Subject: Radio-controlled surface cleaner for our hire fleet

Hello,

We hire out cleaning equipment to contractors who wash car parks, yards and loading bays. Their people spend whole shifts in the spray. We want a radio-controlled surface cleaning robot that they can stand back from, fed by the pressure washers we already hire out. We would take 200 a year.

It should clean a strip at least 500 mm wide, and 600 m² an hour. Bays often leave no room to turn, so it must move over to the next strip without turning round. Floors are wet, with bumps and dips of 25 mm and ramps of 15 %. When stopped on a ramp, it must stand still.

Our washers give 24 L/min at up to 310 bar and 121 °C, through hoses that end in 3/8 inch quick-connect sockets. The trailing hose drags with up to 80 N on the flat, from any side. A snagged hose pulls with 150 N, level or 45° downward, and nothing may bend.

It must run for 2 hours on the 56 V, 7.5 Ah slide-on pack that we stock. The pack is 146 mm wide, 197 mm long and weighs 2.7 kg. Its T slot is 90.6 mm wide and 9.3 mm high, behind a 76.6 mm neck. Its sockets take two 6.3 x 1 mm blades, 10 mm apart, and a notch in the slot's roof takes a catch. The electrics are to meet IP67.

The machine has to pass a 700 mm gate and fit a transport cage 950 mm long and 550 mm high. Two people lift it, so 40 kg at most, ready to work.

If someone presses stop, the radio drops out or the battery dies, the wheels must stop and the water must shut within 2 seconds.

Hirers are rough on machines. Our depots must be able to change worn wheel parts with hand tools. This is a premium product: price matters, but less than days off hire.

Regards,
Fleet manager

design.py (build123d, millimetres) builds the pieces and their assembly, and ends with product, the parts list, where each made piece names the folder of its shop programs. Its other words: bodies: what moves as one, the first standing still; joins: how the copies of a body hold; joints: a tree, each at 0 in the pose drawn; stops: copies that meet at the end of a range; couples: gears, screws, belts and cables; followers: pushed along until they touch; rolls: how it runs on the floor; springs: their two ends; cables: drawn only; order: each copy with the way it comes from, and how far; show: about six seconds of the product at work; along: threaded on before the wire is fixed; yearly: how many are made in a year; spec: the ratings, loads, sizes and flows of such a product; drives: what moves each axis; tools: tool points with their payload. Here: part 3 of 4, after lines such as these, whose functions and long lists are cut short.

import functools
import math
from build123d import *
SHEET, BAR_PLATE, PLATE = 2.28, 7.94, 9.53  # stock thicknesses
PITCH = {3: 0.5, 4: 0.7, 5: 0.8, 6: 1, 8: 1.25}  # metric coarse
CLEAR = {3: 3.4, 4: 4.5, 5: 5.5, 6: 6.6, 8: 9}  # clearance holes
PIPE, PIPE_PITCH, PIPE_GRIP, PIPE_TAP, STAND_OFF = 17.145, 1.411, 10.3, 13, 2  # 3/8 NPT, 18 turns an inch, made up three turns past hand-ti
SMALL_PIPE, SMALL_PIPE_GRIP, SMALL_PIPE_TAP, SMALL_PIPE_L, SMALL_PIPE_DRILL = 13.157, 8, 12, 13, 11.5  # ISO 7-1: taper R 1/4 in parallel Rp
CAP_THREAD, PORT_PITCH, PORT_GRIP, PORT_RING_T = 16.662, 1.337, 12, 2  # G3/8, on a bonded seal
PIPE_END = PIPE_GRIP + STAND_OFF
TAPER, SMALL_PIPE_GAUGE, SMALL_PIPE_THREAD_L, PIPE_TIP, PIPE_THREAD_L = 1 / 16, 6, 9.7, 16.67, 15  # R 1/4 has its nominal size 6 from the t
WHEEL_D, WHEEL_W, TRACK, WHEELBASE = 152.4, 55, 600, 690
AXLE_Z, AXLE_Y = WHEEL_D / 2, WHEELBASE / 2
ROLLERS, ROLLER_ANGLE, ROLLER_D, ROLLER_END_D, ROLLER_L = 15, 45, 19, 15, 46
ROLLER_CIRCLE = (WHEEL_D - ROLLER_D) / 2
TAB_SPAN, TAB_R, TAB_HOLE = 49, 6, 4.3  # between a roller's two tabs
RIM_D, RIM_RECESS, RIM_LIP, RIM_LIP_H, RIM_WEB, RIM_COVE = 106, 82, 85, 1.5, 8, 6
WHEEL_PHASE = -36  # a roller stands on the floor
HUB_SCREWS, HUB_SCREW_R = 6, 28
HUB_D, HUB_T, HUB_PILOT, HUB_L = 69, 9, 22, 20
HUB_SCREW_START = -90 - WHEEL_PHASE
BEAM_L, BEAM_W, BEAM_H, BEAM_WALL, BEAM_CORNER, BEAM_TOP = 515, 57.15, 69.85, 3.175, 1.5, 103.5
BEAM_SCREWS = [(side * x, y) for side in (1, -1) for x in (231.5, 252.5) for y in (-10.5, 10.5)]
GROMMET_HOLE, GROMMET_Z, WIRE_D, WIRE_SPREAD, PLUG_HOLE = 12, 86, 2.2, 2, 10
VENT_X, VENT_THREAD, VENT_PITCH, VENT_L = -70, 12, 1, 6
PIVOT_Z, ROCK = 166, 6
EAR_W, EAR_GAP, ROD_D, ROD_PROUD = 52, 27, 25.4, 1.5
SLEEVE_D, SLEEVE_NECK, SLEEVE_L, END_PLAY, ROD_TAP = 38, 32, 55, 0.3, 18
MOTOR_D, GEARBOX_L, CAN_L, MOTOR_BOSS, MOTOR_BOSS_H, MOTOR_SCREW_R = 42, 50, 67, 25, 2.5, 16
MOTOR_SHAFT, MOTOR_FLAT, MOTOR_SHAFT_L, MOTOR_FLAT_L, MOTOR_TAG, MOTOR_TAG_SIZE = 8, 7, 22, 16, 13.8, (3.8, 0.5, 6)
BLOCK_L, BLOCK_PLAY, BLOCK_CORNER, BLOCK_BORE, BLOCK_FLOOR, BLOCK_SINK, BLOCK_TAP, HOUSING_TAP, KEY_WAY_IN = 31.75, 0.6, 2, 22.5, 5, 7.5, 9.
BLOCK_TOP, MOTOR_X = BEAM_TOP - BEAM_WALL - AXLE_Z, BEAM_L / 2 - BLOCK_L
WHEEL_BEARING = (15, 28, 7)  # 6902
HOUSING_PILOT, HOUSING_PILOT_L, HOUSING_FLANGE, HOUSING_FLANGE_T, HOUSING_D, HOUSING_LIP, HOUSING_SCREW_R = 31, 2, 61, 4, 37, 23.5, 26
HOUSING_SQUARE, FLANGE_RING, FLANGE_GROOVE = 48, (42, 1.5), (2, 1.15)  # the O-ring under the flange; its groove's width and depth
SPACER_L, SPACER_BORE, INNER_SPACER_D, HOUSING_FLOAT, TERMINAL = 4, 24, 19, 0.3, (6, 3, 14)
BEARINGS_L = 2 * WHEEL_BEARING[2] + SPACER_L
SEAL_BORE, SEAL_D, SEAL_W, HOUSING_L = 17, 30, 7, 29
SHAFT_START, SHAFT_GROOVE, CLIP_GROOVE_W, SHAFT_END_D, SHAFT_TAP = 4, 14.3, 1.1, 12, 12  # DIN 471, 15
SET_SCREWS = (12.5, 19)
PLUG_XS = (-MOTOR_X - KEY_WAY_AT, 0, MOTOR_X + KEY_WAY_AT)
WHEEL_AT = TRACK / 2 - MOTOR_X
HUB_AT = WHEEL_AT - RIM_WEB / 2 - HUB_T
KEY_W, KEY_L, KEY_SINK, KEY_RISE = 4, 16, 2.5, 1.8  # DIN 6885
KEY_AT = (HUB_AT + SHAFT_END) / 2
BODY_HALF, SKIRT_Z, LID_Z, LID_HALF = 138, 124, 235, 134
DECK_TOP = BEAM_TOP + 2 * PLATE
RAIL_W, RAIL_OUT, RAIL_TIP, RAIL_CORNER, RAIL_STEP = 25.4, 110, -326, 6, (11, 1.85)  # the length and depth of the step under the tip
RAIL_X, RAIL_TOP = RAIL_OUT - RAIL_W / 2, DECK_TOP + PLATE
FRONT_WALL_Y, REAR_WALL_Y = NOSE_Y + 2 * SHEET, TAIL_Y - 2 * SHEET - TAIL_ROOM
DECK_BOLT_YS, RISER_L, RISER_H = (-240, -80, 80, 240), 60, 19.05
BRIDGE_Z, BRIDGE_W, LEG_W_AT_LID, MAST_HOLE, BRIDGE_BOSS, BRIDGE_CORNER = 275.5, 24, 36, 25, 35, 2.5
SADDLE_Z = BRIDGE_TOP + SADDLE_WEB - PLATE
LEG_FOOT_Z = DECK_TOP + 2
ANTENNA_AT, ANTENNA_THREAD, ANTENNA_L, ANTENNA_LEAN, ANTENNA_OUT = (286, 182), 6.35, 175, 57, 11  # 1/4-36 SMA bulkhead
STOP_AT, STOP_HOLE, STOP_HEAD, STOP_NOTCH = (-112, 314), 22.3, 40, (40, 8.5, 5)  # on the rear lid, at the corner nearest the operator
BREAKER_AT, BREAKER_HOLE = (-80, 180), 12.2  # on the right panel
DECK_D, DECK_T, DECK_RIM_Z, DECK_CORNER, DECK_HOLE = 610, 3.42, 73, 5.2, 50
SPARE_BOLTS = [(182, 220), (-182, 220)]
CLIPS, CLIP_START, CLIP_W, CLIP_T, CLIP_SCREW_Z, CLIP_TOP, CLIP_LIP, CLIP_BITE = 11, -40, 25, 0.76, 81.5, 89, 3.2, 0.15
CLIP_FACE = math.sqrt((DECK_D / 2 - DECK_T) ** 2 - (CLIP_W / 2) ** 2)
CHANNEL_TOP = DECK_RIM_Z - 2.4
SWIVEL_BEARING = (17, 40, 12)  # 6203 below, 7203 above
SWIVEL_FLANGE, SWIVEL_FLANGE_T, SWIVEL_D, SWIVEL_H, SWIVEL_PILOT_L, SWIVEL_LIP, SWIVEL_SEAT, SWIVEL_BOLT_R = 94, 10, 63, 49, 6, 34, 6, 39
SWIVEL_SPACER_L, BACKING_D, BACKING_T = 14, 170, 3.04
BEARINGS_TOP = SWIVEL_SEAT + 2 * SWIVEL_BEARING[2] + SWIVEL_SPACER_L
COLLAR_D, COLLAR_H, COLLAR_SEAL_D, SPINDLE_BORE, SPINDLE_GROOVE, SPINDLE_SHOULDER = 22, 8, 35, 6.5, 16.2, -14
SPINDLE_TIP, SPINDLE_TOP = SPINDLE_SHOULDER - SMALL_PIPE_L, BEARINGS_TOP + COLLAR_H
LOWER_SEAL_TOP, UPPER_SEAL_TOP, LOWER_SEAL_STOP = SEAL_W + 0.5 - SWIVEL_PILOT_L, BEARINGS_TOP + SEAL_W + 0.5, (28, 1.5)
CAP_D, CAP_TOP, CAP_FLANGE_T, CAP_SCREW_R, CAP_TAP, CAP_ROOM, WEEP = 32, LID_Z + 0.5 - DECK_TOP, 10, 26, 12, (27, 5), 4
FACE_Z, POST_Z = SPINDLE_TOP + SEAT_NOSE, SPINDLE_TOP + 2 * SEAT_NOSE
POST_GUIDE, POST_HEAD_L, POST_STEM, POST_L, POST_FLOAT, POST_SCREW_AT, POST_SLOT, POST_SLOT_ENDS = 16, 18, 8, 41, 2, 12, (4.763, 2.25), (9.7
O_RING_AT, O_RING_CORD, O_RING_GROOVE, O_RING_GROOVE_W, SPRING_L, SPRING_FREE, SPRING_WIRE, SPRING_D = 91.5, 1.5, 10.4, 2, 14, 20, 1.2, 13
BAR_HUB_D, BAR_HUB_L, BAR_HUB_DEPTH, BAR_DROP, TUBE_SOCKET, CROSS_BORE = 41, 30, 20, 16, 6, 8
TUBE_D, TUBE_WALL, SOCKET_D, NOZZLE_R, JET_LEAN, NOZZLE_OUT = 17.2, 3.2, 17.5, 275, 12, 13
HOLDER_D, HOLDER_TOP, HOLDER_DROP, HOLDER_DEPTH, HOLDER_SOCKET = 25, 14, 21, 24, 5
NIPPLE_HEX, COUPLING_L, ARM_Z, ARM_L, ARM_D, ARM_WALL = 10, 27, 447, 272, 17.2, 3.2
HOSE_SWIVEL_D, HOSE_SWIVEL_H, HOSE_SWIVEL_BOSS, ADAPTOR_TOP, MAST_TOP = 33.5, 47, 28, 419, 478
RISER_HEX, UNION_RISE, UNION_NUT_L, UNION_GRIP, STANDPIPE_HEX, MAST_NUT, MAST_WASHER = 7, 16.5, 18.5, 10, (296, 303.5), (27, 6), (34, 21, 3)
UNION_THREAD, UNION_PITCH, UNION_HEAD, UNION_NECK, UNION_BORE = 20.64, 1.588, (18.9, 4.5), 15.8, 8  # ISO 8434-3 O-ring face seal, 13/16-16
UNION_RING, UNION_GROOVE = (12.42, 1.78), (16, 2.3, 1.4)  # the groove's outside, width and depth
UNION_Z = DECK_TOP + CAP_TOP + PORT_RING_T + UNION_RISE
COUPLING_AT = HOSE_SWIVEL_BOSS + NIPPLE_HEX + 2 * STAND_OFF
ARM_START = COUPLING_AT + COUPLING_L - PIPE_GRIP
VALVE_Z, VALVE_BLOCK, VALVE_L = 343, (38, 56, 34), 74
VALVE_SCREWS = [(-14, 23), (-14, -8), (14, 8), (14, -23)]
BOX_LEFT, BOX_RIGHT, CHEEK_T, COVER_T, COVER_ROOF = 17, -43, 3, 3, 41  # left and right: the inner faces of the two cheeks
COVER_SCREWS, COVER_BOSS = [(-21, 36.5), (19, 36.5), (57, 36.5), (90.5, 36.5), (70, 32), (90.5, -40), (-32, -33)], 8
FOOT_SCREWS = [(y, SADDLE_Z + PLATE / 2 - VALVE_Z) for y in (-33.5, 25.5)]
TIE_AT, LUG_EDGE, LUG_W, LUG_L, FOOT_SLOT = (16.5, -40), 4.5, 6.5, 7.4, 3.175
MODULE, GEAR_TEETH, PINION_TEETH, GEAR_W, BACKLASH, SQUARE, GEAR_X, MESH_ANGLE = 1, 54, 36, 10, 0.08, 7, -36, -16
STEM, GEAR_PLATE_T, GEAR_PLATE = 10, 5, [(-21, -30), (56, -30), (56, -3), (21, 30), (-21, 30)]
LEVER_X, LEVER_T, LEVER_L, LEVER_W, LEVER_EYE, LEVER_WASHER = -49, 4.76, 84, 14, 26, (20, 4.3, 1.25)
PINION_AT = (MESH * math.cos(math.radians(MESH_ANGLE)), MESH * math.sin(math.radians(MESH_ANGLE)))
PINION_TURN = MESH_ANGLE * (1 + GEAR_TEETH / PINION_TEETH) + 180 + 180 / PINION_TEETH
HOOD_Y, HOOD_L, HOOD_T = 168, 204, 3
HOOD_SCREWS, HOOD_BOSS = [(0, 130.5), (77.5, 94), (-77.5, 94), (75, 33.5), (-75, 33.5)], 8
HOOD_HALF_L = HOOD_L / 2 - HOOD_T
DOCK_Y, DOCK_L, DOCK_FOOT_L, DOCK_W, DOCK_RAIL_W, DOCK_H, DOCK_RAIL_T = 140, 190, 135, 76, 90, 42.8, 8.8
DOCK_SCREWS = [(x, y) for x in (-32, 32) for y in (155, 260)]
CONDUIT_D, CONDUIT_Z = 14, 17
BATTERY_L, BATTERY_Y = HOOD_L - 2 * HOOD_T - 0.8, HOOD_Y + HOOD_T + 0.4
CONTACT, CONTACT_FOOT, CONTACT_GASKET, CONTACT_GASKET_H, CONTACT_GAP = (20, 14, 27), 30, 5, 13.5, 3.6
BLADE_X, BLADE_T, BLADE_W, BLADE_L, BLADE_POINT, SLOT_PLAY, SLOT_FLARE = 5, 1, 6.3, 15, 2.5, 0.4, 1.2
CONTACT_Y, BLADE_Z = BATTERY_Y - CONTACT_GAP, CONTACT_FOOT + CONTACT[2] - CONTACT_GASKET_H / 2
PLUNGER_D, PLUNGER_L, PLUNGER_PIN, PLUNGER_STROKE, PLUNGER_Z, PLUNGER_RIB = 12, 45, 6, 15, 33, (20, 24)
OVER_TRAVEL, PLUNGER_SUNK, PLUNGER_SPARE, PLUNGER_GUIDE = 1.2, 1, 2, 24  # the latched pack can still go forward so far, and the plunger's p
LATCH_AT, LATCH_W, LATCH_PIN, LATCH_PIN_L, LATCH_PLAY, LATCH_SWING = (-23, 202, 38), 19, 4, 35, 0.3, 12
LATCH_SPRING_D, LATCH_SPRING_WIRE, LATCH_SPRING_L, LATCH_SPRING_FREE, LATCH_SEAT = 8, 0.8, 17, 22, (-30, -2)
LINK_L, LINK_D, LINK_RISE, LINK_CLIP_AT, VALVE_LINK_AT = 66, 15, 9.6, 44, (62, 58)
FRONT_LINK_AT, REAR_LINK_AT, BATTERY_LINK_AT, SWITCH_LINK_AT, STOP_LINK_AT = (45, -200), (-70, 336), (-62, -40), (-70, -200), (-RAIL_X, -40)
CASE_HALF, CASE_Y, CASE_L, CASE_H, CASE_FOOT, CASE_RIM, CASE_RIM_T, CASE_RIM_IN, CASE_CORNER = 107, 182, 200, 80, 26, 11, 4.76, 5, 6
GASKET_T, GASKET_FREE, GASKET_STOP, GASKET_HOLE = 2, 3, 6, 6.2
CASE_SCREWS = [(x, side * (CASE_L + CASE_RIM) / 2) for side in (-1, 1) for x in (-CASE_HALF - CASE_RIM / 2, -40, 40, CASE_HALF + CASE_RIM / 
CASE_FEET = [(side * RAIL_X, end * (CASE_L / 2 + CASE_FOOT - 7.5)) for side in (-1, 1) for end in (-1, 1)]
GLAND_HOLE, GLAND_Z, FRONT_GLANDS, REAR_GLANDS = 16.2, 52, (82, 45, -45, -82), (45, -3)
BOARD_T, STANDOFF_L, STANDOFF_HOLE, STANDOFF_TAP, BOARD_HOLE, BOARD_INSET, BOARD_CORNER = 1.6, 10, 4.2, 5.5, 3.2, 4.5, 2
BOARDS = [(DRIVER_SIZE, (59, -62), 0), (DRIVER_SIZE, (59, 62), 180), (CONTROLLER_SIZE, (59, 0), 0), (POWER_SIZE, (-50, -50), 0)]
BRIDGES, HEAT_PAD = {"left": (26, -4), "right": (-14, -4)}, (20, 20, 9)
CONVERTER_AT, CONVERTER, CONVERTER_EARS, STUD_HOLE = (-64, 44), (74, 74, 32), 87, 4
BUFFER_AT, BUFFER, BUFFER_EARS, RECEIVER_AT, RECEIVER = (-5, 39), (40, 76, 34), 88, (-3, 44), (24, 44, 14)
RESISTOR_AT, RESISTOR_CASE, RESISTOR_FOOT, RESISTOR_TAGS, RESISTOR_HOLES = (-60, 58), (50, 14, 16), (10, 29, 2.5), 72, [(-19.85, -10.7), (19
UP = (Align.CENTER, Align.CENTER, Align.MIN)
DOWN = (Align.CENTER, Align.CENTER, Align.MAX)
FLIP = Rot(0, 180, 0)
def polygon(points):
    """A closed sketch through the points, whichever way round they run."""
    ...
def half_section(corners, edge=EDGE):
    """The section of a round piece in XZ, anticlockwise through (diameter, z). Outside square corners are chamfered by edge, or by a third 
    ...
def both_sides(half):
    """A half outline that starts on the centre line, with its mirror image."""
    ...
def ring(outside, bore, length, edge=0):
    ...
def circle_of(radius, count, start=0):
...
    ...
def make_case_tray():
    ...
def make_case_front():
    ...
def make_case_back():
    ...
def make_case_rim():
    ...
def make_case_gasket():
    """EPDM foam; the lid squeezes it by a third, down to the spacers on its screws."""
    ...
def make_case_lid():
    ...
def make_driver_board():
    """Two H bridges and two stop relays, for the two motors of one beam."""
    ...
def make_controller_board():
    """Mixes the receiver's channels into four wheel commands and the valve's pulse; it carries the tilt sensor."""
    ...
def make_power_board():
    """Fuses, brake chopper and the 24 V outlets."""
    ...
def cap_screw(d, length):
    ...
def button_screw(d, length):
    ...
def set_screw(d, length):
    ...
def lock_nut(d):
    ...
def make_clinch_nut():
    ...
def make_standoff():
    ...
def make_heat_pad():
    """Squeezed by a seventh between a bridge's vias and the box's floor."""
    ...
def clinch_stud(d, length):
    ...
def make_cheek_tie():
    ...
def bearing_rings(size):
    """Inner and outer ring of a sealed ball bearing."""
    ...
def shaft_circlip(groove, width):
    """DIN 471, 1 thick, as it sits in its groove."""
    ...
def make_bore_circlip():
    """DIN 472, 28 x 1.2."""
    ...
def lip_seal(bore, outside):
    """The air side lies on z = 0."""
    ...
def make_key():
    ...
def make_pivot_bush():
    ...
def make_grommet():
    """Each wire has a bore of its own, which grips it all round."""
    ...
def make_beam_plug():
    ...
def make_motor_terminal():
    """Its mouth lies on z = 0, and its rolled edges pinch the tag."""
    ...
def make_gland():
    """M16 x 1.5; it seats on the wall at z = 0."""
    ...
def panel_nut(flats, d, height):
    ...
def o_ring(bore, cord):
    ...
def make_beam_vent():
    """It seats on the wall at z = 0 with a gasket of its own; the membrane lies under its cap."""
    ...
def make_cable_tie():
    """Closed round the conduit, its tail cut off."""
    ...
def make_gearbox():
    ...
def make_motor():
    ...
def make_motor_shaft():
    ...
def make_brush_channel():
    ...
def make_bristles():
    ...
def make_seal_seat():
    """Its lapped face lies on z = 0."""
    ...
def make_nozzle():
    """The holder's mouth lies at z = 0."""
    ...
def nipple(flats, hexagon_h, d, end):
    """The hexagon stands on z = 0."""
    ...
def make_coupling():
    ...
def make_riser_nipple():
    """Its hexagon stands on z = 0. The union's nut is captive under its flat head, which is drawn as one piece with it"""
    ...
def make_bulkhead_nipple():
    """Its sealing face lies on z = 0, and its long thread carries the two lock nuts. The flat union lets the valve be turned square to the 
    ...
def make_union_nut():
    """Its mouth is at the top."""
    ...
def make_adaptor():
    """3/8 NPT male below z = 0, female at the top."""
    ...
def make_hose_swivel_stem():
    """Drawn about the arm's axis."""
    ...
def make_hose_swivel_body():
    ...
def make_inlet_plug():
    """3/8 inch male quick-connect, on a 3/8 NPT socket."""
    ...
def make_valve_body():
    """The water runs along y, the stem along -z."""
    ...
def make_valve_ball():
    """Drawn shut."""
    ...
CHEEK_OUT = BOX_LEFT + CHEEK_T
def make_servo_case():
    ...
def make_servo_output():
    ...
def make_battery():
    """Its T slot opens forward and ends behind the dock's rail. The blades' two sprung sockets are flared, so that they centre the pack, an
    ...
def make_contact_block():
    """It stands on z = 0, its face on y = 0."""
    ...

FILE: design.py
def make_contact_blade():
    """Pointed both ways, and moulded into the block; the lead is crimped to its tail."""
    low, high, point = BLADE_Z - CONTACT_FOOT - BLADE_W / 2, BLADE_Z - CONTACT_FOOT + BLADE_W / 2, BLADE_L - BLADE_POINT
    near, far = (BLADE_W - CONTACT[1]) / 2, -(BLADE_W + CONTACT[1]) / 2
    with BuildPart(mode=Mode.PRIVATE) as blade:
        extrude(Plane.YZ * polygon([(far, 0), (near, 0), (near, low), (point, low), (BLADE_L, low + 1.2), (BLADE_L, high - 1.2), (point, high), (far, high)]), BLADE_T / 2, both=True)
        extrude(polygon(both_sides([(BLADE_T / 2, far), (BLADE_T / 2, point), (0.15, BLADE_L)])), high, mode=Mode.INTERSECT)
    return blade.part


def make_plunger_case():
    """Its mouth lies on z = 0."""
    with BuildPart() as case:
        revolve(half_section([(0, -PLUNGER_L), (PLUNGER_D, -PLUNGER_L), (PLUNGER_D, 0), (0, 0)]), Axis.Z)
        Hole(PLUNGER_PIN / 2 + 0.05, PLUNGER_GUIDE + PLUNGER_SPARE)
    return case.part


def make_plunger_pin():
    tip = PLUNGER_SUNK + OVER_TRAVEL
    with BuildPart() as pin:
        revolve(half_section([(0, -PLUNGER_GUIDE), (PLUNGER_PIN, -PLUNGER_GUIDE), (PLUNGER_PIN, tip), (0, tip)]), Axis.Z)
    return pin.part


def make_latch_pin():
    with BuildPart() as pin:
        revolve(half_section([(0, 0), (LATCH_PIN, 0), (LATCH_PIN, LATCH_PIN_L), (0, LATCH_PIN_L)]), Axis.Z)
    return pin.part


def make_antenna():
    """The bulkhead seats on the panel at z = 0; the whip runs along y from its knuckle."""
    with BuildPart() as antenna:
        revolve(half_section([(0, -9), (ANTENNA_THREAD, -9), (ANTENNA_THREAD, 0), (14, 0), (14, 3), (10, 3), (10, ANTENNA_OUT), (0, ANTENNA_OUT)]), Axis.Z)
        with Locations(facing((0, 0, ANTENNA_OUT), (0, 1, 0))):
            add(whip())
    return antenna.part


def whip():
    with BuildPart(mode=Mode.PRIVATE) as rod:
        revolve(half_section([(0, -9), (11, -9), (11, 24), (10, 24), (10, 25), (10.8, 25, 0), (8.6, ANTENNA_L, 0), (0, ANTENNA_L)], 0.4), Axis.Z)
        fillet(rod.edges().group_by(Axis.Z)[-1].filter_by(GeomType.CIRCLE), 3.8)
    return rod.part


STOP_DEEP, STOP_TRAVEL = 47, 5


def make_stop_body():
    with BuildPart() as body:
        revolve(half_section([(0, -13), (22, -13, 0), (22, 0), (29.5, 0, 0), (29.5, 11, 1), (18.4, 11, 0), (18.4, 5), (0, 5)]), Axis.Z)
    return body.part


def make_stop_head():
    with BuildPart() as head:
        revolve(half_section([(0, 10.2), (18, 10.2), (18, 24), (STOP_HEAD, 24, 1), (STOP_HEAD, 36, 0), (0, 36)]), Axis.Z)
        fillet(head.edges().group_by(Axis.Z)[-1].filter_by(GeomType.CIRCLE), 8)
    return head.part


def make_stop_contacts():
    with BuildPart() as contacts:
        with Locations((0, 0, -13)):
            Box(29.5, 29.5, 6, align=DOWN)
            with GridLocations(10, 0, 2, 1):
                Box(9.7, 38, STOP_DEEP - 13, align=DOWN)
    return contacts.part


BREAKER_CASE = (32, 40, 34)


def make_breaker():
    """It bears on the panel's inside at z = 0; the toggle stands in a rubber boot."""
    with BuildPart() as breaker:
        Box(*BREAKER_CASE, align=DOWN)
        fillet(breaker.edges().filter_by(Axis.Z), 2)
        revolve(half_section([(0, 0), (12, 0, 0), (12, 10), (7, 13), (5.5, 26, 1), (0, 26)]), Axis.Z)
    return breaker.part


def make_connector():
    """Plug and socket, screwed together."""
    with BuildPart() as link:
        revolve(half_section([(0, 0), (9, 0), (11, 8), (LINK_D, 10), (LINK_D, 17), (19, 17), (19, 29), (LINK_D, 29), (LINK_D, LINK_L - 10), (11, LINK_L - 8), (9, LINK_L), (0, LINK_L)], 1), Axis.Z)
    return link.part


def make_connector_clip():
    with BuildPart() as clip:
        with BuildSketch():
            Circle(LINK_D / 2 + 1.5)
            with Locations((0, -LINK_RISE)):
                Rectangle(22, 2, align=(Align.CENTER, Align.MIN))
            Circle(LINK_D / 2, mode=Mode.SUBTRACT)
            Rectangle(LINK_D - 2, LINK_D, align=(Align.CENTER, Align.MIN), mode=Mode.SUBTRACT)
        extrude(amount=7, both=True)
    return clip.part


def make_converter():
    with BuildPart() as converter:
        Box(*CONVERTER, align=UP)
        with Locations((0, 0, CONVERTER[2])):
            with GridLocations(8, 0, 8, 1):
                Box(4, CONVERTER[1], 6, align=DOWN, mode=Mode.SUBTRACT)  # fins
        Box(20, CONVERTER_EARS + 12, 3, align=UP)
        with GridLocations(0, CONVERTER_EARS, 1, 2):
            Hole(CLEAR[4] / 2)
    return converter.part


def make_buffer():
    with BuildPart() as buffer:
        Box(*BUFFER, align=UP)
        fillet(buffer.edges().filter_by(Axis.Z), 3)
        Box(20, BUFFER_EARS + 12, 3, align=UP)
        with GridLocations(0, BUFFER_EARS, 1, 2):
            Hole(CLEAR[4] / 2)
    return buffer.part


def make_brake_resistor():
    with BuildPart() as resistor:
        Box(*RESISTOR_CASE, align=UP)
        fillet(resistor.edges().filter_by(Axis.X).group_by(Axis.Z)[-1], 5)
        with Locations(*[(x, y / abs(y) * RESISTOR_FOOT[1] / 4) for x, y in RESISTOR_HOLES]):
            Box(RESISTOR_FOOT[0], RESISTOR_FOOT[1] / 2, RESISTOR_FOOT[2], align=UP)
        with Locations((0, 0, RESISTOR_CASE[2] / 2)):
            Box(RESISTOR_TAGS, 3, 2)  # tags
        with Locations(*RESISTOR_HOLES):
            Hole(3.2 / 2)
    return resistor.part


def make_receiver():
    with BuildPart() as receiver:
        Box(*RECEIVER, align=UP)
        fillet(receiver.edges().filter_by(Axis.Z), 2)
    return receiver.part


# ---------------------------------------------------------------- places

DECK = Pos(0, 0, DECK_TOP)
CORNERS = ["front left", "front right", "rear left", "rear right"]
HANDS = [1, -1, -1, 1]  # seen from above, the upper rollers form an X
DRIVES = [Plane((side * MOTOR_X, end * AXLE_Y, AXLE_Z), x_dir=(0, side, 0), z_dir=(side, 0, 0)).location for end in (-1, 1) for side in (1, -1)]
SHAFTS = [drive * Rot(0, 0, -90) for drive in DRIVES]
HOUSINGS = [drive * Pos(0, 0, BLOCK_L) for drive in DRIVES]
WHEELS = [drive * Pos(0, 0, WHEEL_AT) * Rot(0, 0, WHEEL_PHASE) for drive in DRIVES]
WHEEL_FACES = [Pos(0, 0, WHEEL_W / 2) * FLIP, Pos(0, 0, -WHEEL_W / 2)]
ROLLER_PLACES = [wheel * Rot(0, 0, 360 * k / ROLLERS) * Pos(0, ROLLER_CIRCLE, 0) * Rot(0, -hand * ROLLER_ANGLE, 0) for wheel, hand in zip(WHEELS, HANDS) for k in range(ROLLERS)]
BEAMS = [Pos(0, -AXLE_Y, BEAM_TOP), Pos(0, AXLE_Y, BEAM_TOP) * Rot(0, 0, 180)]
SLEEVE = facing((0, FRONT_WALL_Y, PIVOT_Z), (0, 1, 0))
ROD = facing((0, ROD_START, PIVOT_Z), (0, 1, 0))
RIGHT_PANEL = Plane.YZ.offset(-BODY_HALF).location
LEFT_PANEL = Plane((BODY_HALF, 0, 0), x_dir=(0, -1, 0), z_dir=(-1, 0, 0)).location
BAR = DECK * Pos(0, 0, SPINDLE_TIP + SMALL_PIPE_GRIP)
TUBES = [BAR * Rot(0, 0, turn) * Pos(TUBE_START, 0, -BAR_DROP) * Rot(-JET_LEAN, 0, 0) for turn in (0, 180)]
HOLDERS = [tube * Pos(NOZZLE_R - TUBE_START, 0, 0) for tube in TUBES]
NOZZLES = [holder * Pos(0, 0, -HOLDER_DROP) for holder in HOLDERS]
CLIP_PLACES = [Rot(0, 0, a) * Pos(CLIP_FACE, 0, CLIP_SCREW_Z) for a in CLIP_ANGLES]
VALVE = Pos(0, 0, VALVE_Z) * Plane.YZ.location
PINION = VALVE * Pos(*PINION_AT) * Rot(0, 0, PINION_TURN)
CHEEK_FACES = [(CHEEK_OUT, Rot(0, 0, 0)), (BOX_RIGHT - CHEEK_T, FLIP)]
ARM = facing((0, 0, ARM_Z), (0, 1, 0))
HOOD_SIDES = [Pos(0, HOOD_Y + HOOD_L / 2, LID_Z) * Rot(0, 0, turn) * Plane.XZ.location for turn in (0, 180)]
CASE = Pos(0, CASE_Y, RAIL_TOP)
CASE_TOP = CASE_H + CASE_RIM_T
BOARD_PLACES = [CASE * Pos(*at, STANDOFF_L) * Rot(0, 0, turn) for _, at, turn in BOARDS]
GLANDS = [CASE * facing((x, end * CASE_L / 2, GLAND_Z), (0, end, 0)) for end, xs in ((-1, FRONT_GLANDS), (1, REAR_GLANDS)) for x in xs]
ANTENNA = Pos(BODY_HALF, *ANTENNA_AT) * Plane.YZ.location * Rot(0, 0, -ANTENNA_LEAN)
STOP = Pos(*STOP_AT, LID_Z)
BREAKER = facing((SHEET - BODY_HALF, *BREAKER_AT), (-1, 0, 0))
LINK_Z, DECK_LINK_Z, FRAME_LINK_Z = LID_Z + LINK_RISE, DECK_TOP + LINK_RISE, RAIL_TOP + LINK_RISE
LINKS = [Pos(*VALVE_LINK_AT, LINK_Z), Pos(*BATTERY_LINK_AT, DECK_LINK_Z), Pos(*FRONT_LINK_AT, DECK_LINK_Z), Pos(*REAR_LINK_AT, FRAME_LINK_Z) * Rot(0, 0, -90),
         Pos(*SWITCH_LINK_AT, DECK_LINK_Z), Pos(*STOP_LINK_AT, FRAME_LINK_Z)]
ALONG_LINK = facing((0, 0, 0), (0, 1, 0))
LATCH = Pos(0, 0, LID_Z) * Pos(*LATCH_AT) * Plane.YZ.location
LATCH_SPRING = Pos(LATCH_AT[0], LATCH_AT[1] + LATCH_SEAT[0], LID_Z + LATCH_SPRING_Z)
CONTACTS = Pos(0, CONTACT_Y, LID_Z + CONTACT_FOOT)
PLUNGER = facing((0, DOCK_Y + DOCK_L - PLUNGER_SUNK, LID_Z + PLUNGER_Z), (0, 1, 0))
BACK_WALL = CASE * Pos(0, CASE_L / 2, 0) * Plane.XZ.location
CONDUIT = [Vector(x, y, LID_Z + CONDUIT_Z) for x, y in ((0, DOCK_Y + 8), (0, DOCK_Y - 12), (-7, 85), (-14, 42))] + [Vector(-50, -5, 208), Vector(-52, -45, 199)]
CONDUIT_TIE = facing(CONDUIT[2], CONDUIT[1] - CONDUIT[3])

# Small parts by name; the z of each place points the way that the part comes from
PLACES = {
    "Roller screw": [p * Pos(0, 0, TAB_SPAN / 2 + SHEET) for p in ROLLER_PLACES],
    "Roller nut": [p * FLIP * Pos(0, 0, TAB_SPAN / 2 + SHEET) for p in ROLLER_PLACES],
    "Plate screw": [w * face * Pos(*at) * FLIP for w in WHEELS for face in WHEEL_FACES for at in PLATE_SCREWS],
    "Hub screw": [w * Pos(*at, RIM_WEB / 2) for w in WHEELS for at in circle_of(HUB_SCREW_R, HUB_SCREWS, HUB_SCREW_START)],
    "Shaft washer": [s * Pos(0, 0, HUB_AT + HUB_L) for s in SHAFTS],
    "Shaft screw": [s * Pos(0, 0, HUB_AT + HUB_L + 1) for s in SHAFTS],
    "Key": [s * Plane((SHAFT_END_D / 2 - KEY_SINK, 0, KEY_AT), x_dir=(0, 0, 1), z_dir=(1, 0, 0)).location for s in SHAFTS],

    "Set screw": [s * facing((MOTOR_FLAT - MOTOR_SHAFT / 2 + 5, 0, z), (1, 0, 0)) for s in SHAFTS for z in SET_SCREWS],
    "Motor screw": [d * Pos(*at, BLOCK_FLOOR) for d in DRIVES for at in MOTOR_SCREWS],
    "Housing screw": [h * Pos(*at, HOUSING_FLANGE_T) for h in HOUSINGS for at in HOUSING_SCREWS],
    "Front beam screw": [BEAMS[0] * Pos(*at, PLATE) for at in BEAM_SCREWS],
    "Rear beam screw": [BEAMS[1] * Pos(*at, RISER_H + PLATE) for at in BEAM_SCREWS],
    "Grommet": [b * facing((0, BEAM_W / 2, GROMMET_Z - BEAM_TOP), (0, 1, 0)) for b in BEAMS],
    "Beam vent": [b * facing((VENT_X, BEAM_W / 2, GROMMET_Z - BEAM_TOP), (0, 1, 0)) for b in BEAMS],
    "Flange O-ring": [h * Pos(0, 0, -FLANGE_GROOVE[1] / 2) for h in HOUSINGS],
    "Beam plug": [b * Pos(x, 0, -BEAM_H) * FLIP for b in BEAMS for x in PLUG_XS],
    "Motor terminal": [d * Pos(0, pole * MOTOR_TAG, -GEARBOX_L - CAN_L - 0.5) * FLIP for d in DRIVES for pole in (1, -1)],
    "Pivot bush": [SLEEVE * FLIP, SLEEVE * Pos(0, 0, SLEEVE_L)],
    "Pivot washer": [ROD * Pos(0, 0, ROD_L)],
    "Pivot screw": [ROD * Pos(0, 0, ROD_L + 1.5)],
    "Lid screw": lid_places(TOP_SCREWS),
    "Clinch nut": [p * FLIP for p in lid_places([*TOP_SCREWS, END_SCREWS[1]], 2 * SHEET)],
    "Panel stud": [p * FLIP for p in lid_places(HANGERS, SHEET)],
    "End screw": lid_places(END_SCREWS),
    "Deck washer": [DECK * Pos(*at, -DECK_T) * FLIP for at in DECK_BOLTS],
    "Deck screw": [DECK * Pos(*at, -DECK_T - 1.6) * FLIP for at in DECK_BOLTS],
    "Spare screw": [DECK * Pos(*at) for at in SPARE_BOLTS],
    "Spare nut": [DECK * Pos(*at, -DECK_T) * FLIP for at in SPARE_BOLTS],
    "Clip screw": [p * facing((DECK_D / 2 - CLIP_FACE, 0, 0), (1, 0, 0)) for p in CLIP_PLACES],
    "Clip nut": [p * facing((-CLIP_T, 0, 0), (-1, 0, 0)) for p in CLIP_PLACES],
    "Swivel bolt": [DECK * Pos(*at, SWIVEL_FLANGE_T) for at in SWIVEL_BOLTS],
    "Swivel nut": [DECK * Pos(*at, -DECK_T - BACKING_T) * FLIP for at in SWIVEL_BOLTS],
    "Cap screw": [DECK * Pos(*at, SWIVEL_H + CAP_FLANGE_T) for at in CAP_SCREWS],
    "Post screw": [DECK * facing((0, -CAP_D / 2, POST_Z + POST_SCREW_AT), (0, -1, 0))],
    "Valve screw": [VALVE * Pos(*at, CHEEK_OUT) for at in VALVE_SCREWS],
    "Gear plate screw": [VALVE * Pos(*at, -BOX_LEFT - GEAR_PLATE_T) * FLIP for at in VALVE_SCREWS],
    "Servo screw": [VALVE * Pos(*at, CHEEK_OUT + 3) for at in SERVO_SCREWS],
    "Servo nut": [VALVE * Pos(*at, BOX_LEFT) * FLIP for at in SERVO_SCREWS],
    "Cover screw": [VALVE * Pos(*at, x) * turn for x, turn in CHEEK_FACES for at in COVER_SCREWS],
    "Cheek screw": [VALVE * Pos(*TIE_AT, x) * turn for x, turn in CHEEK_FACES],
    "Foot screw": [VALVE * Pos(*at, x) * turn for x, turn in CHEEK_FACES for at in FOOT_SCREWS],
    "Foot nut": [VALVE * Pos(*at, x) * turn * Pos(0, 0, -CHEEK_T - LUG_W) * FLIP * Rot(0, 0, 30) for x, turn in CHEEK_FACES for at in FOOT_SCREWS],
    "Gear washer": [PINION * Pos(0, 0, GEAR_X) * FLIP],
    "Gear screw": [PINION * Pos(0, 0, GEAR_X - 1) * FLIP],
    "Lever washer": [VALVE * Pos(0, 0, LEVER_X - LEVER_T) * FLIP],
    "Lever screw": [VALVE * Pos(0, 0, LEVER_X - LEVER_T - LEVER_WASHER[2]) * FLIP],
    "Mast nut": [Pos(0, 0, BRIDGE_Z - MAST_WASHER[2]) * FLIP, Pos(0, 0, SADDLE_Z + PLATE)],
    "Hood screw": [side * Pos(*at, HOOD_L / 2) for side in HOOD_SIDES for at in HOOD_SCREWS],
    "Dock screw": [Pos(*at, LID_Z - SHEET) * FLIP for at in DOCK_SCREWS],
    "Standoff": [CASE * Pos(*at) for at in STANDOFFS],
    "Stud": [CASE * Pos(*at) for at in STUDS],
    "Converter nut": [CASE * Pos(*at, SHEET + 3) for at in STUDS],
    "Resistor stud": [BACK_WALL * Pos(*at) for at in RESISTOR_STUDS],
    "Resistor nut": [BACK_WALL * Pos(*at, SHEET + RESISTOR_FOOT[2]) for at in RESISTOR_STUDS],
    "Board screw": [CASE * Pos(*at, STANDOFF_L + BOARD_T) for at in STANDOFFS],
    "Heat pad": [board * Pos(*at, SHEET - STANDOFF_L) for board in BOARD_PLACES[:2] for at in BRIDGES.values()],
    "Gasket stop": [CASE * Pos(*at, CASE_TOP) for at in CASE_SCREWS],
    "Case screw": [CASE * Pos(*at, CASE_TOP + GASKET_T + SHEET) for at in CASE_SCREWS],
    "Case foot screw": [CASE * Pos(*at, SHEET) for at in CASE_FEET],
    "Gland": GLANDS,
    "Gland nut": [g * Pos(0, 0, -SHEET) * FLIP for g in GLANDS],
}


def copies_of(name, part):
    return [place * part for place in PLACES[name]]


if __name__ == "__main__":
    rail, leg, ear, riser, tube, beam_plate = make_rail(), make_bridge_leg(), make_pivot_ear(), make_beam_riser(), make_beam_tube(), make_beam_plate()
    block, housing, spacer, shaft, hub, rim = make_motor_block(), make_bearing_housing(), make_bearing_spacer(), make_wheel_shaft(), make_wheel_hub(), make_wheel_rim()
    gearbox, motor, motor_shaft, bore_clip, wheel_clip, seal = make_gearbox(), make_motor(), make_motor_shaft(), make_bore_circlip(), shaft_circlip(SHAFT_GROOVE, 2.2), lip_seal(SEAL_BORE, SEAL_D)
    left_plate, right_plate, axle, core, roller = make_left_hand_wheel_plate(), make_right_hand_wheel_plate(), make_roller_axle(), make_roller_core(), make_roller()
    wheel_inner, wheel_outer = bearing_rings(WHEEL_BEARING)
    swivel_inner, swivel_outer = bearing_rings(SWIVEL_BEARING)
    wheel_seats, thrust_seat = (0, WHEEL_BEARING[2] + SPACER_L), BEARINGS_TOP - SWIVEL_BEARING[2]
    clip, spray_tube, holder, nozzle, seat, inner_spacer = make_brush_clip(), make_spray_tube(), make_nozzle_holder(), make_nozzle(), make_seal_seat(), make_inner_spacer()
    hood_half, hood_end, driver, link, link_clip = make_hood_half(), make_hood_end(), make_driver_board(), make_connector(), make_connector_clip()
    assembly = Compound(children=[
        *[Pos(side * RAIL_X, 0, DECK_TOP) * rail for side in (1, -1)],  # Rail
        Pos(0, FRONT_WALL_Y + PLATE, RAIL_TOP) * Plane.XZ.location * make_front_bulkhead(),  # Front bulkhead-1
        Pos(0, REAR_WALL_Y, RAIL_TOP) * Plane.XZ.location * make_rear_bulkhead(),  # Rear bulkhead-1
        SLEEVE * make_pivot_sleeve(),  # Pivot sleeve-1
        *[Pos(x, 0, LEG_FOOT_Z) * Plane.YZ.location * leg for x in (RAIL_OUT, -RAIL_OUT - PLATE)],  # Bridge leg
        Pos(0, 0, BRIDGE_Z) * make_bridge_bar(),  # Bridge bar-1
        LEFT_PANEL * make_left_panel(),  # Left panel-1
        RIGHT_PANEL * make_right_panel(),  # Right panel-1
        Pos(0, 0, 0) * make_front_lid(),  # Front lid-1
        Pos(0, 0, 0) * make_rear_lid(),  # Rear lid-1
        *copies_of("Clinch nut", make_clinch_nut()),  # Clinch nut
        *copies_of("Panel stud", clinch_stud(STUD_HOLE, 12)),  # Panel stud
        *copies_of("Lid screw", cap_screw(4, 8)),  # Lid screw
        *copies_of("End screw", cap_screw(4, 12)),  # End screw
        *[beam * tube for beam in BEAMS],  # Beam tube
        *[place * beam_plate for place in (BEAMS[0], Pos(0, AXLE_Y, DECK_TOP) * Rot(0, 0, 180))],  # Beam plate
        *[BEAMS[1] * Rot(0, 0, turn) * Pos(RISER_X, 0, 0) * riser for turn in (0, 180)],  # Beam riser
        *[Pos(0, y - AXLE_Y, PIVOT_Z) * Plane.XZ.location * ear for y in (-EAR_GAP / 2, EAR_GAP / 2 + PLATE)],  # Pivot ear
        ROD * make_pivot_rod(),  # Pivot rod-1
        *copies_of("Pivot bush", make_pivot_bush()),  # Pivot bush
        *copies_of("Pivot washer", ring(30, 8.4, 1.5)),  # Pivot washer
        *copies_of("Pivot screw", cap_screw(8, 16)),  # Pivot screw
        *copies_of("Front beam screw", cap_screw(5, 20)),  # Front beam screw
        *copies_of("Rear beam screw", cap_screw(5, 40)),  # Rear beam screw
        *copies_of("Grommet", make_grommet()),  # Grommet
        *copies_of("Beam plug", make_beam_plug()),  # Beam plug
        *copies_of("Beam vent", make_beam_vent()),  # Beam vent
        *[place * block for place in DRIVES],  # Motor block
        *[place * gearbox for place in DRIVES],  # Gearbox
        *[place * motor for place in DRIVES],  # Motor
        *[place * motor_shaft for place in SHAFTS],  # Motor shaft
        *copies_of("Motor terminal", make_motor_terminal()),  # Motor terminal
        *copies_of("Motor screw", cap_screw(4, 12)),  # Motor screw
        *copies_of("Flange O-ring", o_ring(*FLANGE_RING)),  # Flange O-ring
        *[place * housing for place in HOUSINGS],  # Bearing housing
        *copies_of("Housing screw", button_screw(4, 12)),  # Housing screw
        *[place * Pos(0, 0, z) * wheel_outer for place in HOUSINGS for z in wheel_seats],  # Wheel bearing outer
        *[place * Pos(0, 0, z) * wheel_inner for place in HOUSINGS for z in wheel_seats],  # Wheel bearing inner
        *[place * Pos(0, 0, WHEEL_BEARING[2]) * spacer for place in HOUSINGS],  # Bearing spacer
        *[place * Pos(0, 0, WHEEL_BEARING[2]) * inner_spacer for place in HOUSINGS],  # Inner spacer
        *[place * Pos(0, 0, BEARINGS_L) * bore_clip for place in HOUSINGS],  # Bore circlip
        *[place * Pos(0, 0, HOUSING_L - 0.5 - SEAL_W) * seal for place in HOUSINGS],  # Shaft seal
        *[place * shaft for place in SHAFTS],  # Wheel shaft
        *[place * Pos(0, 0, -1) * wheel_clip for place in HOUSINGS],  # Shaft circlip
        *copies_of("Set screw", set_screw(5, 5)),  # Set screw
        *copies_of("Key", make_key()),  # Key
        *[place * Pos(0, 0, HUB_AT) * hub for place in SHAFTS],  # Wheel hub
        *copies_of("Shaft washer", ring(15, 5.3, 1)),  # Shaft washer
        *copies_of("Shaft screw", cap_screw(5, 10)),  # Shaft screw
        *[place * rim for place in WHEELS],  # Wheel rim
        *[place * face * left_plate for place, hand in zip(WHEELS, HANDS) if hand > 0 for face in WHEEL_FACES],  # Left hand wheel plate
        *[place * face * right_plate for place, hand in zip(WHEELS, HANDS) if hand < 0 for face in WHEEL_FACES],  # Right hand wheel plate
        *copies_of("Plate screw", button_screw(4, 10)),  # Plate screw
        *copies_of("Hub screw", cap_screw(5, 16)),  # Hub screw
        *[place * axle for place in ROLLER_PLACES],  # Roller axle
        *[place * core for place in ROLLER_PLACES],  # Roller core
        *[place * roller for place in ROLLER_PLACES],  # Roller
        *copies_of("Roller screw", cap_screw(4, 60)),  # Roller screw
        *copies_of("Roller nut", lock_nut(4)),  # Roller nut
        DECK * make_deck_shell(),  # Deck shell-1
        *copies_of("Deck washer", ring(18, 6.4, 1.6)),  # Deck washer
        *copies_of("Deck screw", cap_screw(6, 14)),  # Deck screw
        *copies_of("Spare screw", button_screw(6, 12)),  # Spare screw
        *copies_of("Spare nut", lock_nut(6)),  # Spare nut
        Pos(0, 0, CHANNEL_TOP) * make_brush_channel(),  # Brush channel-1
        Pos(0, 0, CHANNEL_TOP) * make_bristles(),  # Bristles-1
        *[place * clip for place in CLIP_PLACES],  # Brush clip
        *copies_of("Clip screw", button_screw(5, 12)),  # Clip screw
        *copies_of("Clip nut", lock_nut(5)),  # Clip nut
        DECK * Pos(0, 0, -DECK_T - BACKING_T) * make_backing_plate(),  # Backing plate-1
        DECK * make_swivel_housing(),  # Swivel housing-1
        *copies_of("Swivel bolt", cap_screw(6, 25)),  # Swivel bolt
        *copies_of("Swivel nut", lock_nut(6)),  # Swivel nut
        DECK * Pos(0, 0, SWIVEL_SEAT) * swivel_outer,  # Swivel bearing outer-1
        DECK * Pos(0, 0, SWIVEL_SEAT) * swivel_inner,  # Swivel bearing inner-1
        DECK * Pos(0, 0, thrust_seat) * swivel_outer,  # Thrust bearing outer-1
        DECK * Pos(0, 0, thrust_seat) * swivel_inner,  # Thrust bearing inner-1
        DECK * Pos(0, 0, SWIVEL_SEAT + SWIVEL_BEARING[2]) * make_swivel_spacer(),  # Swivel spacer-1
        DECK * Pos(0, 0, SWIVEL_SEAT + SWIVEL_BEARING[2]) * make_spindle_spacer(),  # Spindle spacer-1
        DECK * Pos(0, 0, LOWER_SEAL_TOP) * FLIP * seal,  # Spindle seal-1
        DECK * Pos(0, 0, UPPER_SEAL_TOP - SEAL_W) * lip_seal(COLLAR_D, COLLAR_SEAL_D),  # Collar seal-1
        DECK * make_spindle(),  # Spindle-1
        DECK * Pos(0, 0, SWIVEL_SEAT - 1) * shaft_circlip(SPINDLE_GROOVE, 2.3),  # Spindle circlip-1
        *[DECK * Pos(0, 0, FACE_Z) * turn * seat for turn in (Rot(0, 0, 0), FLIP)],  # Seal seat
        DECK * Pos(0, 0, POST_Z) * make_seal_post(),  # Seal post-1
        DECK * Pos(0, 0, O_RING_AT) * o_ring(POST_STEM, O_RING_CORD),  # Seal O-ring-1
        DECK * Pos(0, 0, POST_Z + POST_HEAD_L) * make_seal_spring(),  # Seal spring-1
        DECK * make_swivel_cap(),  # Swivel cap-1
        *copies_of("Cap screw", cap_screw(5, 20)),  # Cap screw
        *copies_of("Post screw", button_screw(4, 10)),  # Post screw
        BAR * make_bar_hub(),  # Bar hub-1
        *[place * spray_tube for place in TUBES],  # Spray tube
        *[place * holder for place in HOLDERS],  # Nozzle holder
        *[place * nozzle for place in NOZZLES],  # Nozzle
        DECK * Pos(0, 0, CAP_TOP) * ring(23.8, 17.3, PORT_RING_T),  # Riser ring-1
        DECK * Pos(0, 0, CAP_TOP + PORT_RING_T) * make_riser_nipple(),  # Riser nipple-1
        Pos(0, 0, UNION_Z + UNION_GRIP - UNION_NUT_L) * make_union_nut(),  # Union nut-1
        Pos(0, 0, UNION_Z + UNION_GROOVE[2] / 2) * o_ring(*UNION_RING),  # Union O-ring-1
        Pos(0, 0, UNION_Z) * make_bulkhead_nipple(),  # Bulkhead nipple-1
        *copies_of("Mast nut", panel_nut(MAST_NUT[0], UNION_THREAD, MAST_NUT[1])),  # Mast nut
        Pos(0, 0, BRIDGE_Z - MAST_WASHER[2]) * ring(*MAST_WASHER),  # Mast washer-1
        Pos(0, 0, SADDLE_Z) * make_mast_saddle(),  # Mast saddle-1
        VALVE * make_valve_body(),  # Valve body-1
        VALVE * make_valve_ball(),  # Valve ball-1
        VALVE * Pos(0, 0, -BOX_LEFT - GEAR_PLATE_T) * make_gear_plate(),  # Gear plate-1
        *copies_of("Gear plate screw", button_screw(4, 12)),  # Gear plate screw
        VALVE * Pos(0, 0, GEAR_X) * make_valve_gear(),  # Valve gear-1
        VALVE * make_servo_case(),  # Servo case-1
        PINION * make_servo_output(),  # Servo output-1
        PINION * Pos(0, 0, GEAR_X) * make_servo_pinion(),  # Servo pinion-1
        *copies_of("Gear washer", ring(12, 4.3, 1)),  # Gear washer
        *copies_of("Gear screw", button_screw(4, 8)),  # Gear screw
        VALVE * Pos(0, 0, LEVER_X - LEVER_T) * make_valve_lever(),  # Valve lever-1
        *copies_of("Lever washer", ring(*LEVER_WASHER)),  # Lever washer
        *copies_of("Lever screw", button_screw(4, 25)),  # Lever screw
        VALVE * Pos(0, 0, BOX_LEFT) * make_left_cheek(),  # Left cheek-1
        VALVE * Pos(0, 0, BOX_RIGHT - CHEEK_T) * make_right_cheek(),  # Right cheek-1
        VALVE * Pos(0, 0, BOX_RIGHT) * make_valve_cover(),  # Valve cover-1
        VALVE * Pos(*TIE_AT, BOX_RIGHT) * make_cheek_tie(),  # Cheek tie-1
        *copies_of("Valve screw", button_screw(4, 10)),  # Valve screw
        *copies_of("Servo screw", button_screw(3, 12)),  # Servo screw
        *copies_of("Servo nut", lock_nut(3)),  # Servo nut
        *copies_of("Cover screw", button_screw(3, 10)),  # Cover screw
        *copies_of("Cheek screw", button_screw(3, 8)),  # Cheek screw
        *copies_of("Foot screw", button_screw(3, 16)),  # Foot screw
        *copies_of("Foot nut", lock_nut(3)),  # Foot nut
        Pos(0, 0, VALVE_Z + VALVE_L / 2) * make_adaptor(),  # Adaptor-1
        Pos(0, 0, ARM_Z) * make_hose_swivel_stem(),  # Hose swivel stem-1
        Pos(0, 0, ARM_Z) * make_hose_swivel_body(),  # Hose swivel body-1
        ARM * Pos(0, 0, HOSE_SWIVEL_BOSS + STAND_OFF) * nipple(24, NIPPLE_HEX, PIPE, PIPE_END),  # Arm nipple-1
        ARM * Pos(0, 0, COUPLING_AT) * make_coupling(),  # Coupling-1
        ARM * Pos(0, 0, ARM_START) * make_hose_arm(),  # Hose arm-1
        ARM * Pos(0, 0, ARM_START + ARM_L - PIPE_GRIP) * make_inlet_plug(),  # Inlet plug-1
        Pos(0, DOCK_Y, LID_Z) * make_dock(),  # Dock-1
        *copies_of("Dock screw", button_screw(4, 16)),  # Dock screw
        CONTACTS * make_contact_block(),  # Contact block-1
        *[CONTACTS * Pos(side * BLADE_X, 0, 0) * make_contact_blade() for side in (1, -1)],  # Contact blade
        Pos(0, CONTACT_Y + CONTACT_GASKET, LID_Z + BLADE_Z) * Plane.XZ.location * make_contact_gasket(),  # Contact gasket-1
        PLUNGER * make_plunger_case(),  # Plunger case-1
        PLUNGER * make_plunger_pin(),  # Plunger pin-1
        CONDUIT_TIE * make_cable_tie(),  # Cable tie-1
        LATCH * Pos(0, 0, -LATCH_W / 2) * make_latch(),  # Latch-1
        LATCH * Pos(0, 0, -LATCH_PIN_L / 2) * make_latch_pin(),  # Latch pin-1
        LATCH_SPRING * make_latch_spring(),  # Latch spring-1
        Pos(0, BATTERY_Y, LID_Z) * make_battery(),  # Battery-1
        *[place * hood_half for place in HOOD_SIDES],  # Hood half
        *[place * Pos(0, 0, HOOD_HALF_L) * hood_end for place in HOOD_SIDES],  # Hood end
        *copies_of("Hood screw", button_screw(3, 10)),  # Hood screw
        CASE * make_case_tray(),  # Case tray-1
        CASE * Pos(0, SHEET - CASE_L / 2, 0) * Plane.XZ.location * make_case_front(),  # Case front-1
        BACK_WALL * make_case_back(),  # Case back-1
        CASE * Pos(0, 0, CASE_H) * make_case_rim(),  # Case rim-1
        CASE * Pos(0, 0, CASE_TOP) * make_case_gasket(),  # Case gasket-1
        CASE * Pos(0, 0, CASE_TOP + GASKET_T) * make_case_lid(),  # Case lid-1
        *copies_of("Gasket stop", ring(GASKET_STOP, 4.2, GASKET_T)),  # Gasket stop
        *copies_of("Case screw", button_screw(4, 10)),  # Case screw
        *copies_of("Case foot screw", cap_screw(5, 10)),  # Case foot screw
        *copies_of("Gland", make_gland()),  # Gland
        *copies_of("Gland nut", panel_nut(22, 16, 5)),  # Gland nut
        *copies_of("Standoff", make_standoff()),  # Standoff
        *copies_of("Stud", clinch_stud(STUD_HOLE, 12)),  # Stud
        *copies_of("Heat pad", make_heat_pad()),  # Heat pad
        *[place * driver for place in BOARD_PLACES[:2]],  # Driver board
        BOARD_PLACES[2] * make_controller_board(),  # Controller board-1
        BOARD_PLACES[3] * make_power_board(),  # Power board-1
        *copies_of("Board screw", button_screw(3, 6)),  # Board screw

        CASE * Pos(*CONVERTER_AT, SHEET) * make_converter(),  # Converter-1
        *copies_of("Converter nut", lock_nut(4)),  # Converter nut
        CASE * Pos(*BUFFER_AT, SHEET) * make_buffer(),  # Buffer-1
        BACK_WALL * Pos(*RESISTOR_AT, SHEET) * make_brake_resistor(),  # Brake resistor-1
        *copies_of("Resistor stud", clinch_stud(3, 10)),  # Resistor stud
        *copies_of("Resistor nut", lock_nut(3)),  # Resistor nut
        CASE * Pos(*RECEIVER_AT, SHEET + BUFFER[2]) * make_receiver(),  # Receiver-1
        ANTENNA * make_antenna(),  # Antenna-1
        ANTENNA * Pos(0, 0, -SHEET) * FLIP * panel_nut(8, ANTENNA_THREAD, 2),  # Antenna nut-1
        STOP * make_stop_body(),  # Stop button body-1
        STOP * make_stop_head(),  # Stop button head-1
        STOP * make_stop_contacts(),  # Stop button contacts-1
        STOP * Pos(0, 0, -SHEET) * FLIP * ring(29, 22, 6),  # Stop button nut-1
        BREAKER * make_breaker(),  # Main switch-1
        BREAKER * Pos(0, 0, SHEET) * panel_nut(16, 12, 3),  # Main switch nut-1
        LINKS[0] * ALONG_LINK * link,  # Valve connector-1
        LINKS[1] * ALONG_LINK * link,  # Battery connector-1
        *[place * ALONG_LINK * link for place in LINKS[2:4]],  # Beam connector
        LINKS[4] * ALONG_LINK * link,  # Switch connector-1
        LINKS[5] * ALONG_LINK * link,  # Stop connector-1
        *[place * Pos(0, LINK_CLIP_AT, 0) * Plane.XZ.location * link_clip for place in LINKS],  # Connector clip
    ])


# ---------------------------------------------------------------- the product

ALUMINIUM, SHEET_ALUMINIUM, STAINLESS, FREE_STAINLESS = "aluminium 6061-T6", "aluminium 5052-H32", "stainless steel 304", "stainless steel 303"
DUPLEX = "stainless steel 2205"  # for the pipe threads that a snagged hose bends
POWDER, PRINTED, BRIGHT = "#1b1b1c paint", "#25262a plastic", "stainless steel"
PALE_ZINC, CHAMPAGNE, BLACK_ANODISED = "#cfcbb4 zinc steel", "#ddd0b8 anodised aluminium", "#1b1b1c anodised aluminium"
GEARMOTOR = "planetary gear motor 42 mm, 24 V, 60 rpm, 5 N m, 2.8 A"
BRUSH, UNION = "strip brush ring 622 mm, nylon in a brass channel", "swivel adaptor G3/8 male to 13/16-16 female O-ring face seal union"
BALL_VALVE, HOSE_SWIVEL = "high-pressure ball valve 3/8 NPT, DN 10, 400 bar, FKM and PEEK seals, 150 C", "right-angle hose swivel 3/8 NPT, 350 bar, FKM seals, 150 C"
SERVO, THRUST_BEARING = "waterproof servo actuator 24 V, 8 N m, 90 deg/s, 180 deg, 1.5 A, with a fail-safe position on loss of pulse", "sealed stainless angular contact ball bearing S7203 B, 17 x 40 x 12"
CONTACT_UNIT, PLUNGER_UNIT = "battery contact block 56 V 25 A, two pointed blades", "long-stroke spring plunger 12 x 45, smooth, 15 mm stroke, 18 to 25 N, stainless"
STOP_BUTTON, GLAND = "sealed latching emergency stop button, 40 mm mushroom head, 22 mm hole, two opening contacts, 24 V 3 A", "black nylon cable gland M16, for leads of 4 to 10 mm, IP68"


def thread(male, d, start, end, pitch=None):
    """Along z if start and end are heights."""
    start, end = ([0, 0, v] if isinstance(v, (int, float)) else list(v) for v in (start, end))
    return {"male": male, "d": d, "pitch": pitch or PITCH.get(d, PIPE_PITCH), "from": start, "to": end}


def made(name, material, finish, **more):
    return {name: {"folder": name.lower().replace(" ", "_"), "material": material, "finish": finish, **more}}


def bought(name, material, finish, grams, *threads, **more):
    return {"bought": name, "material": material, "finish": finish, "grams": grams, **({"threads": list(threads)} if threads else {}), **more}


def fitting(name, grams, *threads, material="stainless steel 316"):
    return bought(name + ", 350 bar", material, BRIGHT, grams, *threads)


STANDARD = {
    "Roller screw": "ISO4762 M4x60", "Roller nut": "ISO10511 M4", "Plate screw": "ISO7380 M4x10", "Hub screw": "ISO4762 M5x16", "Shaft screw": "ISO4762 M5x10", "Set screw": "ISO4026 M5x5",
    "Motor screw": "ISO4762 M4x12", "Housing screw": "ISO7380 M4x12", "Front beam screw": "ISO4762 M5x20", "Rear beam screw": "ISO4762 M5x40", "Pivot screw": "ISO4762 M8x16",
    "Lid screw": "ISO4762 M4x8", "Clinch nut": "CLINCH M4", "End screw": "ISO4762 M4x12", "Deck screw": "ISO4762 M6x14", "Spare screw": "ISO7380 M6x12", "Spare nut": "ISO7040 M6",
    "Clip screw": "ISO7380 M5x12", "Clip nut": "ISO7040 M5", "Swivel bolt": "ISO4762 M6x25", "Swivel nut": "ISO7040 M6", "Cap screw": "ISO4762 M5x20", "Valve screw": "ISO7380 M4x10",
    "Servo screw": "ISO7380 M3x12", "Servo nut": "ISO10511 M3", "Cheek screw": "ISO7380 M3x8", "Gear screw": "ISO7380 M4x8", "Lever screw": "ISO7380 M4x25", "Gear plate screw": "ISO7380 M4x12", "Post screw": "ISO7380 M4x10", "Stud": "STUD M4x12",
    "Panel stud": "STUD M4x12", "Resistor stud": "STUD M3x10", "Resistor nut": "ISO10511 M3", "Foot screw": "ISO7380 M3x16", "Foot nut": "ISO10511 M3",
    "Converter nut": "ISO10511 M4", "Board screw": "ISO7380 M3x6", "Case screw": "ISO7380 M4x10", "Case foot screw": "ISO4762 M5x10",
    "Wheel bearing inner": "BEARING 6902", "Wheel bearing outer": "BEARING 6902", "Swivel bearing inner": "BEARING 6203", "Swivel bearing outer": "BEARING 6203",
}
PLASTIC_SCREW = bought("thread-forming button screw 3 x 10 for plastics", STAINLESS, BRIGHT, 0.7, thread(True, 3, 0, -10, -1.3))
PIECES = {
    **made("Rail", ALUMINIUM, POWDER), **made("Front bulkhead", ALUMINIUM, POWDER), **made("Rear bulkhead", ALUMINIUM, POWDER), **made("Pivot sleeve", ALUMINIUM, POWDER),
    **made("Bridge leg", ALUMINIUM, POWDER), **made("Bridge bar", ALUMINIUM, POWDER), **made("Mast saddle", ALUMINIUM, BLACK_ANODISED),
    **made("Left panel", SHEET_ALUMINIUM, POWDER), **made("Right panel", SHEET_ALUMINIUM, POWDER), **made("Front lid", SHEET_ALUMINIUM, POWDER), **made("Rear lid", SHEET_ALUMINIUM, POWDER),
    **made("Beam tube", "aluminium 6063-T6", POWDER), **made("Beam plate", ALUMINIUM, POWDER), **made("Beam riser", ALUMINIUM, POWDER),
    **made("Pivot ear", ALUMINIUM, POWDER), **made("Pivot rod", ALUMINIUM, POWDER),
    **made("Motor block", ALUMINIUM, BLACK_ANODISED), **made("Bearing housing", ALUMINIUM, BLACK_ANODISED), **made("Bearing spacer", ALUMINIUM, "aluminium"),
    **made("Inner spacer", FREE_STAINLESS, BRIGHT), **made("Spindle spacer", FREE_STAINLESS, BRIGHT),
    **made("Wheel shaft", FREE_STAINLESS, BRIGHT), **made("Wheel hub", ALUMINIUM, "aluminium"), **made("Wheel rim", ALUMINIUM, CHAMPAGNE),
    **made("Left hand wheel plate", "steel DC01", PALE_ZINC), **made("Right hand wheel plate", "steel DC01", PALE_ZINC),
    **made("Roller axle", STAINLESS, BRIGHT), **made("Roller core", "PA6", "light grey plastic"), **made("Roller", "TPU", "#a5a198 plastic"),
    **made("Deck shell", SHEET_ALUMINIUM, POWDER), **made("Brush clip", STAINLESS, BRIGHT, flexible=True), **made("Backing plate", STAINLESS, BRIGHT),
    **made("Swivel housing", ALUMINIUM, "aluminium"), **made("Swivel spacer", ALUMINIUM, "aluminium"), **made("Swivel cap", "brass C360", "brass"),
    # the bar for the seal post and the spindle comes quenched and tempered to 800 MPa, and is machined so
    **made("Seal post", "stainless steel 420", BRIGHT),
    **made("Spindle", "stainless steel 420", BRIGHT, threads=[thread(True, SMALL_PIPE, SPINDLE_TIP, SPINDLE_TIP + SMALL_PIPE_THREAD_L, PORT_PITCH)]), **made("Seal spring", STAINLESS, BRIGHT),
    **made("Bar hub", STAINLESS, BRIGHT, threads=[thread(False, SMALL_PIPE, 0, -SMALL_PIPE_TAP, PORT_PITCH)]),
    **made("Spray tube", STAINLESS, BRIGHT), **made("Nozzle holder", STAINLESS, BRIGHT, threads=[thread(False, SMALL_PIPE, -HOLDER_DROP, SMALL_PIPE_TAP - HOLDER_DROP, PORT_PITCH)]),
    **made("Hose arm", DUPLEX, "#4a4a4c paint", threads=[thread(True, PIPE, 0, PIPE_END), thread(True, PIPE, ARM_L, ARM_L - PIPE_END)]),
    **made("Left cheek", "phenolic laminate", "#2e2e30 plastic"), **made("Right cheek", "phenolic laminate", "#2e2e30 plastic"), **made("Valve cover", "ASA", PRINTED),
    **made("Gear plate", "phenolic laminate", "brown plastic"), **made("Valve gear", "brass C360", "brass"), **made("Servo pinion", FREE_STAINLESS, BRIGHT), **made("Valve lever", STAINLESS, BRIGHT),
    **made("Hood half", "ASA", PRINTED), **made("Hood end", "ASA", PRINTED), **made("Dock", "ASA", PRINTED), **made("Latch", "ASA", PRINTED), **made("Latch spring", STAINLESS, BRIGHT),
    **made("Contact gasket", "foam", "black rubber"),
    **made("Case tray", SHEET_ALUMINIUM, POWDER), **made("Case front", SHEET_ALUMINIUM, POWDER), **made("Case back", SHEET_ALUMINIUM, POWDER),
    **made("Case rim", SHEET_ALUMINIUM, POWDER), **made("Case gasket", "foam", "black rubber"), **made("Case lid", SHEET_ALUMINIUM, POWDER),
    **made("Driver board", "FR4", "green plastic"), **made("Controller board", "FR4", "green plastic"), **made("Power board", "FR4", "green plastic"),
    **{name: {"bought": size, "material": STAINLESS, "finish": BRIGHT} for name, size in STANDARD.items()},
    "Cover screw": PLASTIC_SCREW, "Hood screw": PLASTIC_SCREW,
    "Dock screw": bought("thread-forming button screw 4 x 16 for plastics", STAINLESS, BRIGHT, 1.7, thread(True, 4, 0, -16, -1.8)),
    "Shaft washer": bought("large or penny washer ISO7093 M5, 15 x 1, stainless", STAINLESS, BRIGHT, 1.2),
    "Gear washer": bought("large or penny washer ISO7093 M4, 12 x 1, stainless", STAINLESS, BRIGHT, 0.8),
    "Lever washer": bought("large or penny washer M4, 20 x 1.25, stainless", STAINLESS, BRIGHT, 3),
    "Mast washer": bought("plain washer ISO7092 M20, 34 x 3, stainless", STAINLESS, BRIGHT, 13),
    "Deck washer": bought("large or penny washer ISO7093 M6, 18 x 1.6, stainless", STAINLESS, BRIGHT, 2.8),
    "Pivot washer": bought("large or penny washer M8, 30 x 1.5, stainless", STAINLESS, BRIGHT, 7.7),
    "Pivot bush": bought("flanged plain bush 20 x 23 x 16.5, flange 30, plastic", "filled pa6 with solid lubricant", "dark grey plastic", 3.1),
    "Grommet": bought("snap-in sealing grommet for four 2.2 mm wires, IP67, 12 mm hole, 3.2 mm wall", "rubber EPDM", "black rubber", 1.2, flexible=True),
    "Beam plug": bought("snap-in blanking grommet, IP67, 10 mm hole, 3.2 mm wall", "rubber EPDM", "black rubber", 0.7, flexible=True),
    "Beam vent": bought("screw-in pressure equalising vent M12 x 1, ePTFE membrane, IP67 and IP69K", "pa6", "black plastic", 2, thread(True, VENT_THREAD, 0, -VENT_L, VENT_PITCH)),
    "Flange O-ring": {"bought": "ORING 42x1.5", "material": "rubber NBR", "finish": "black rubber"},
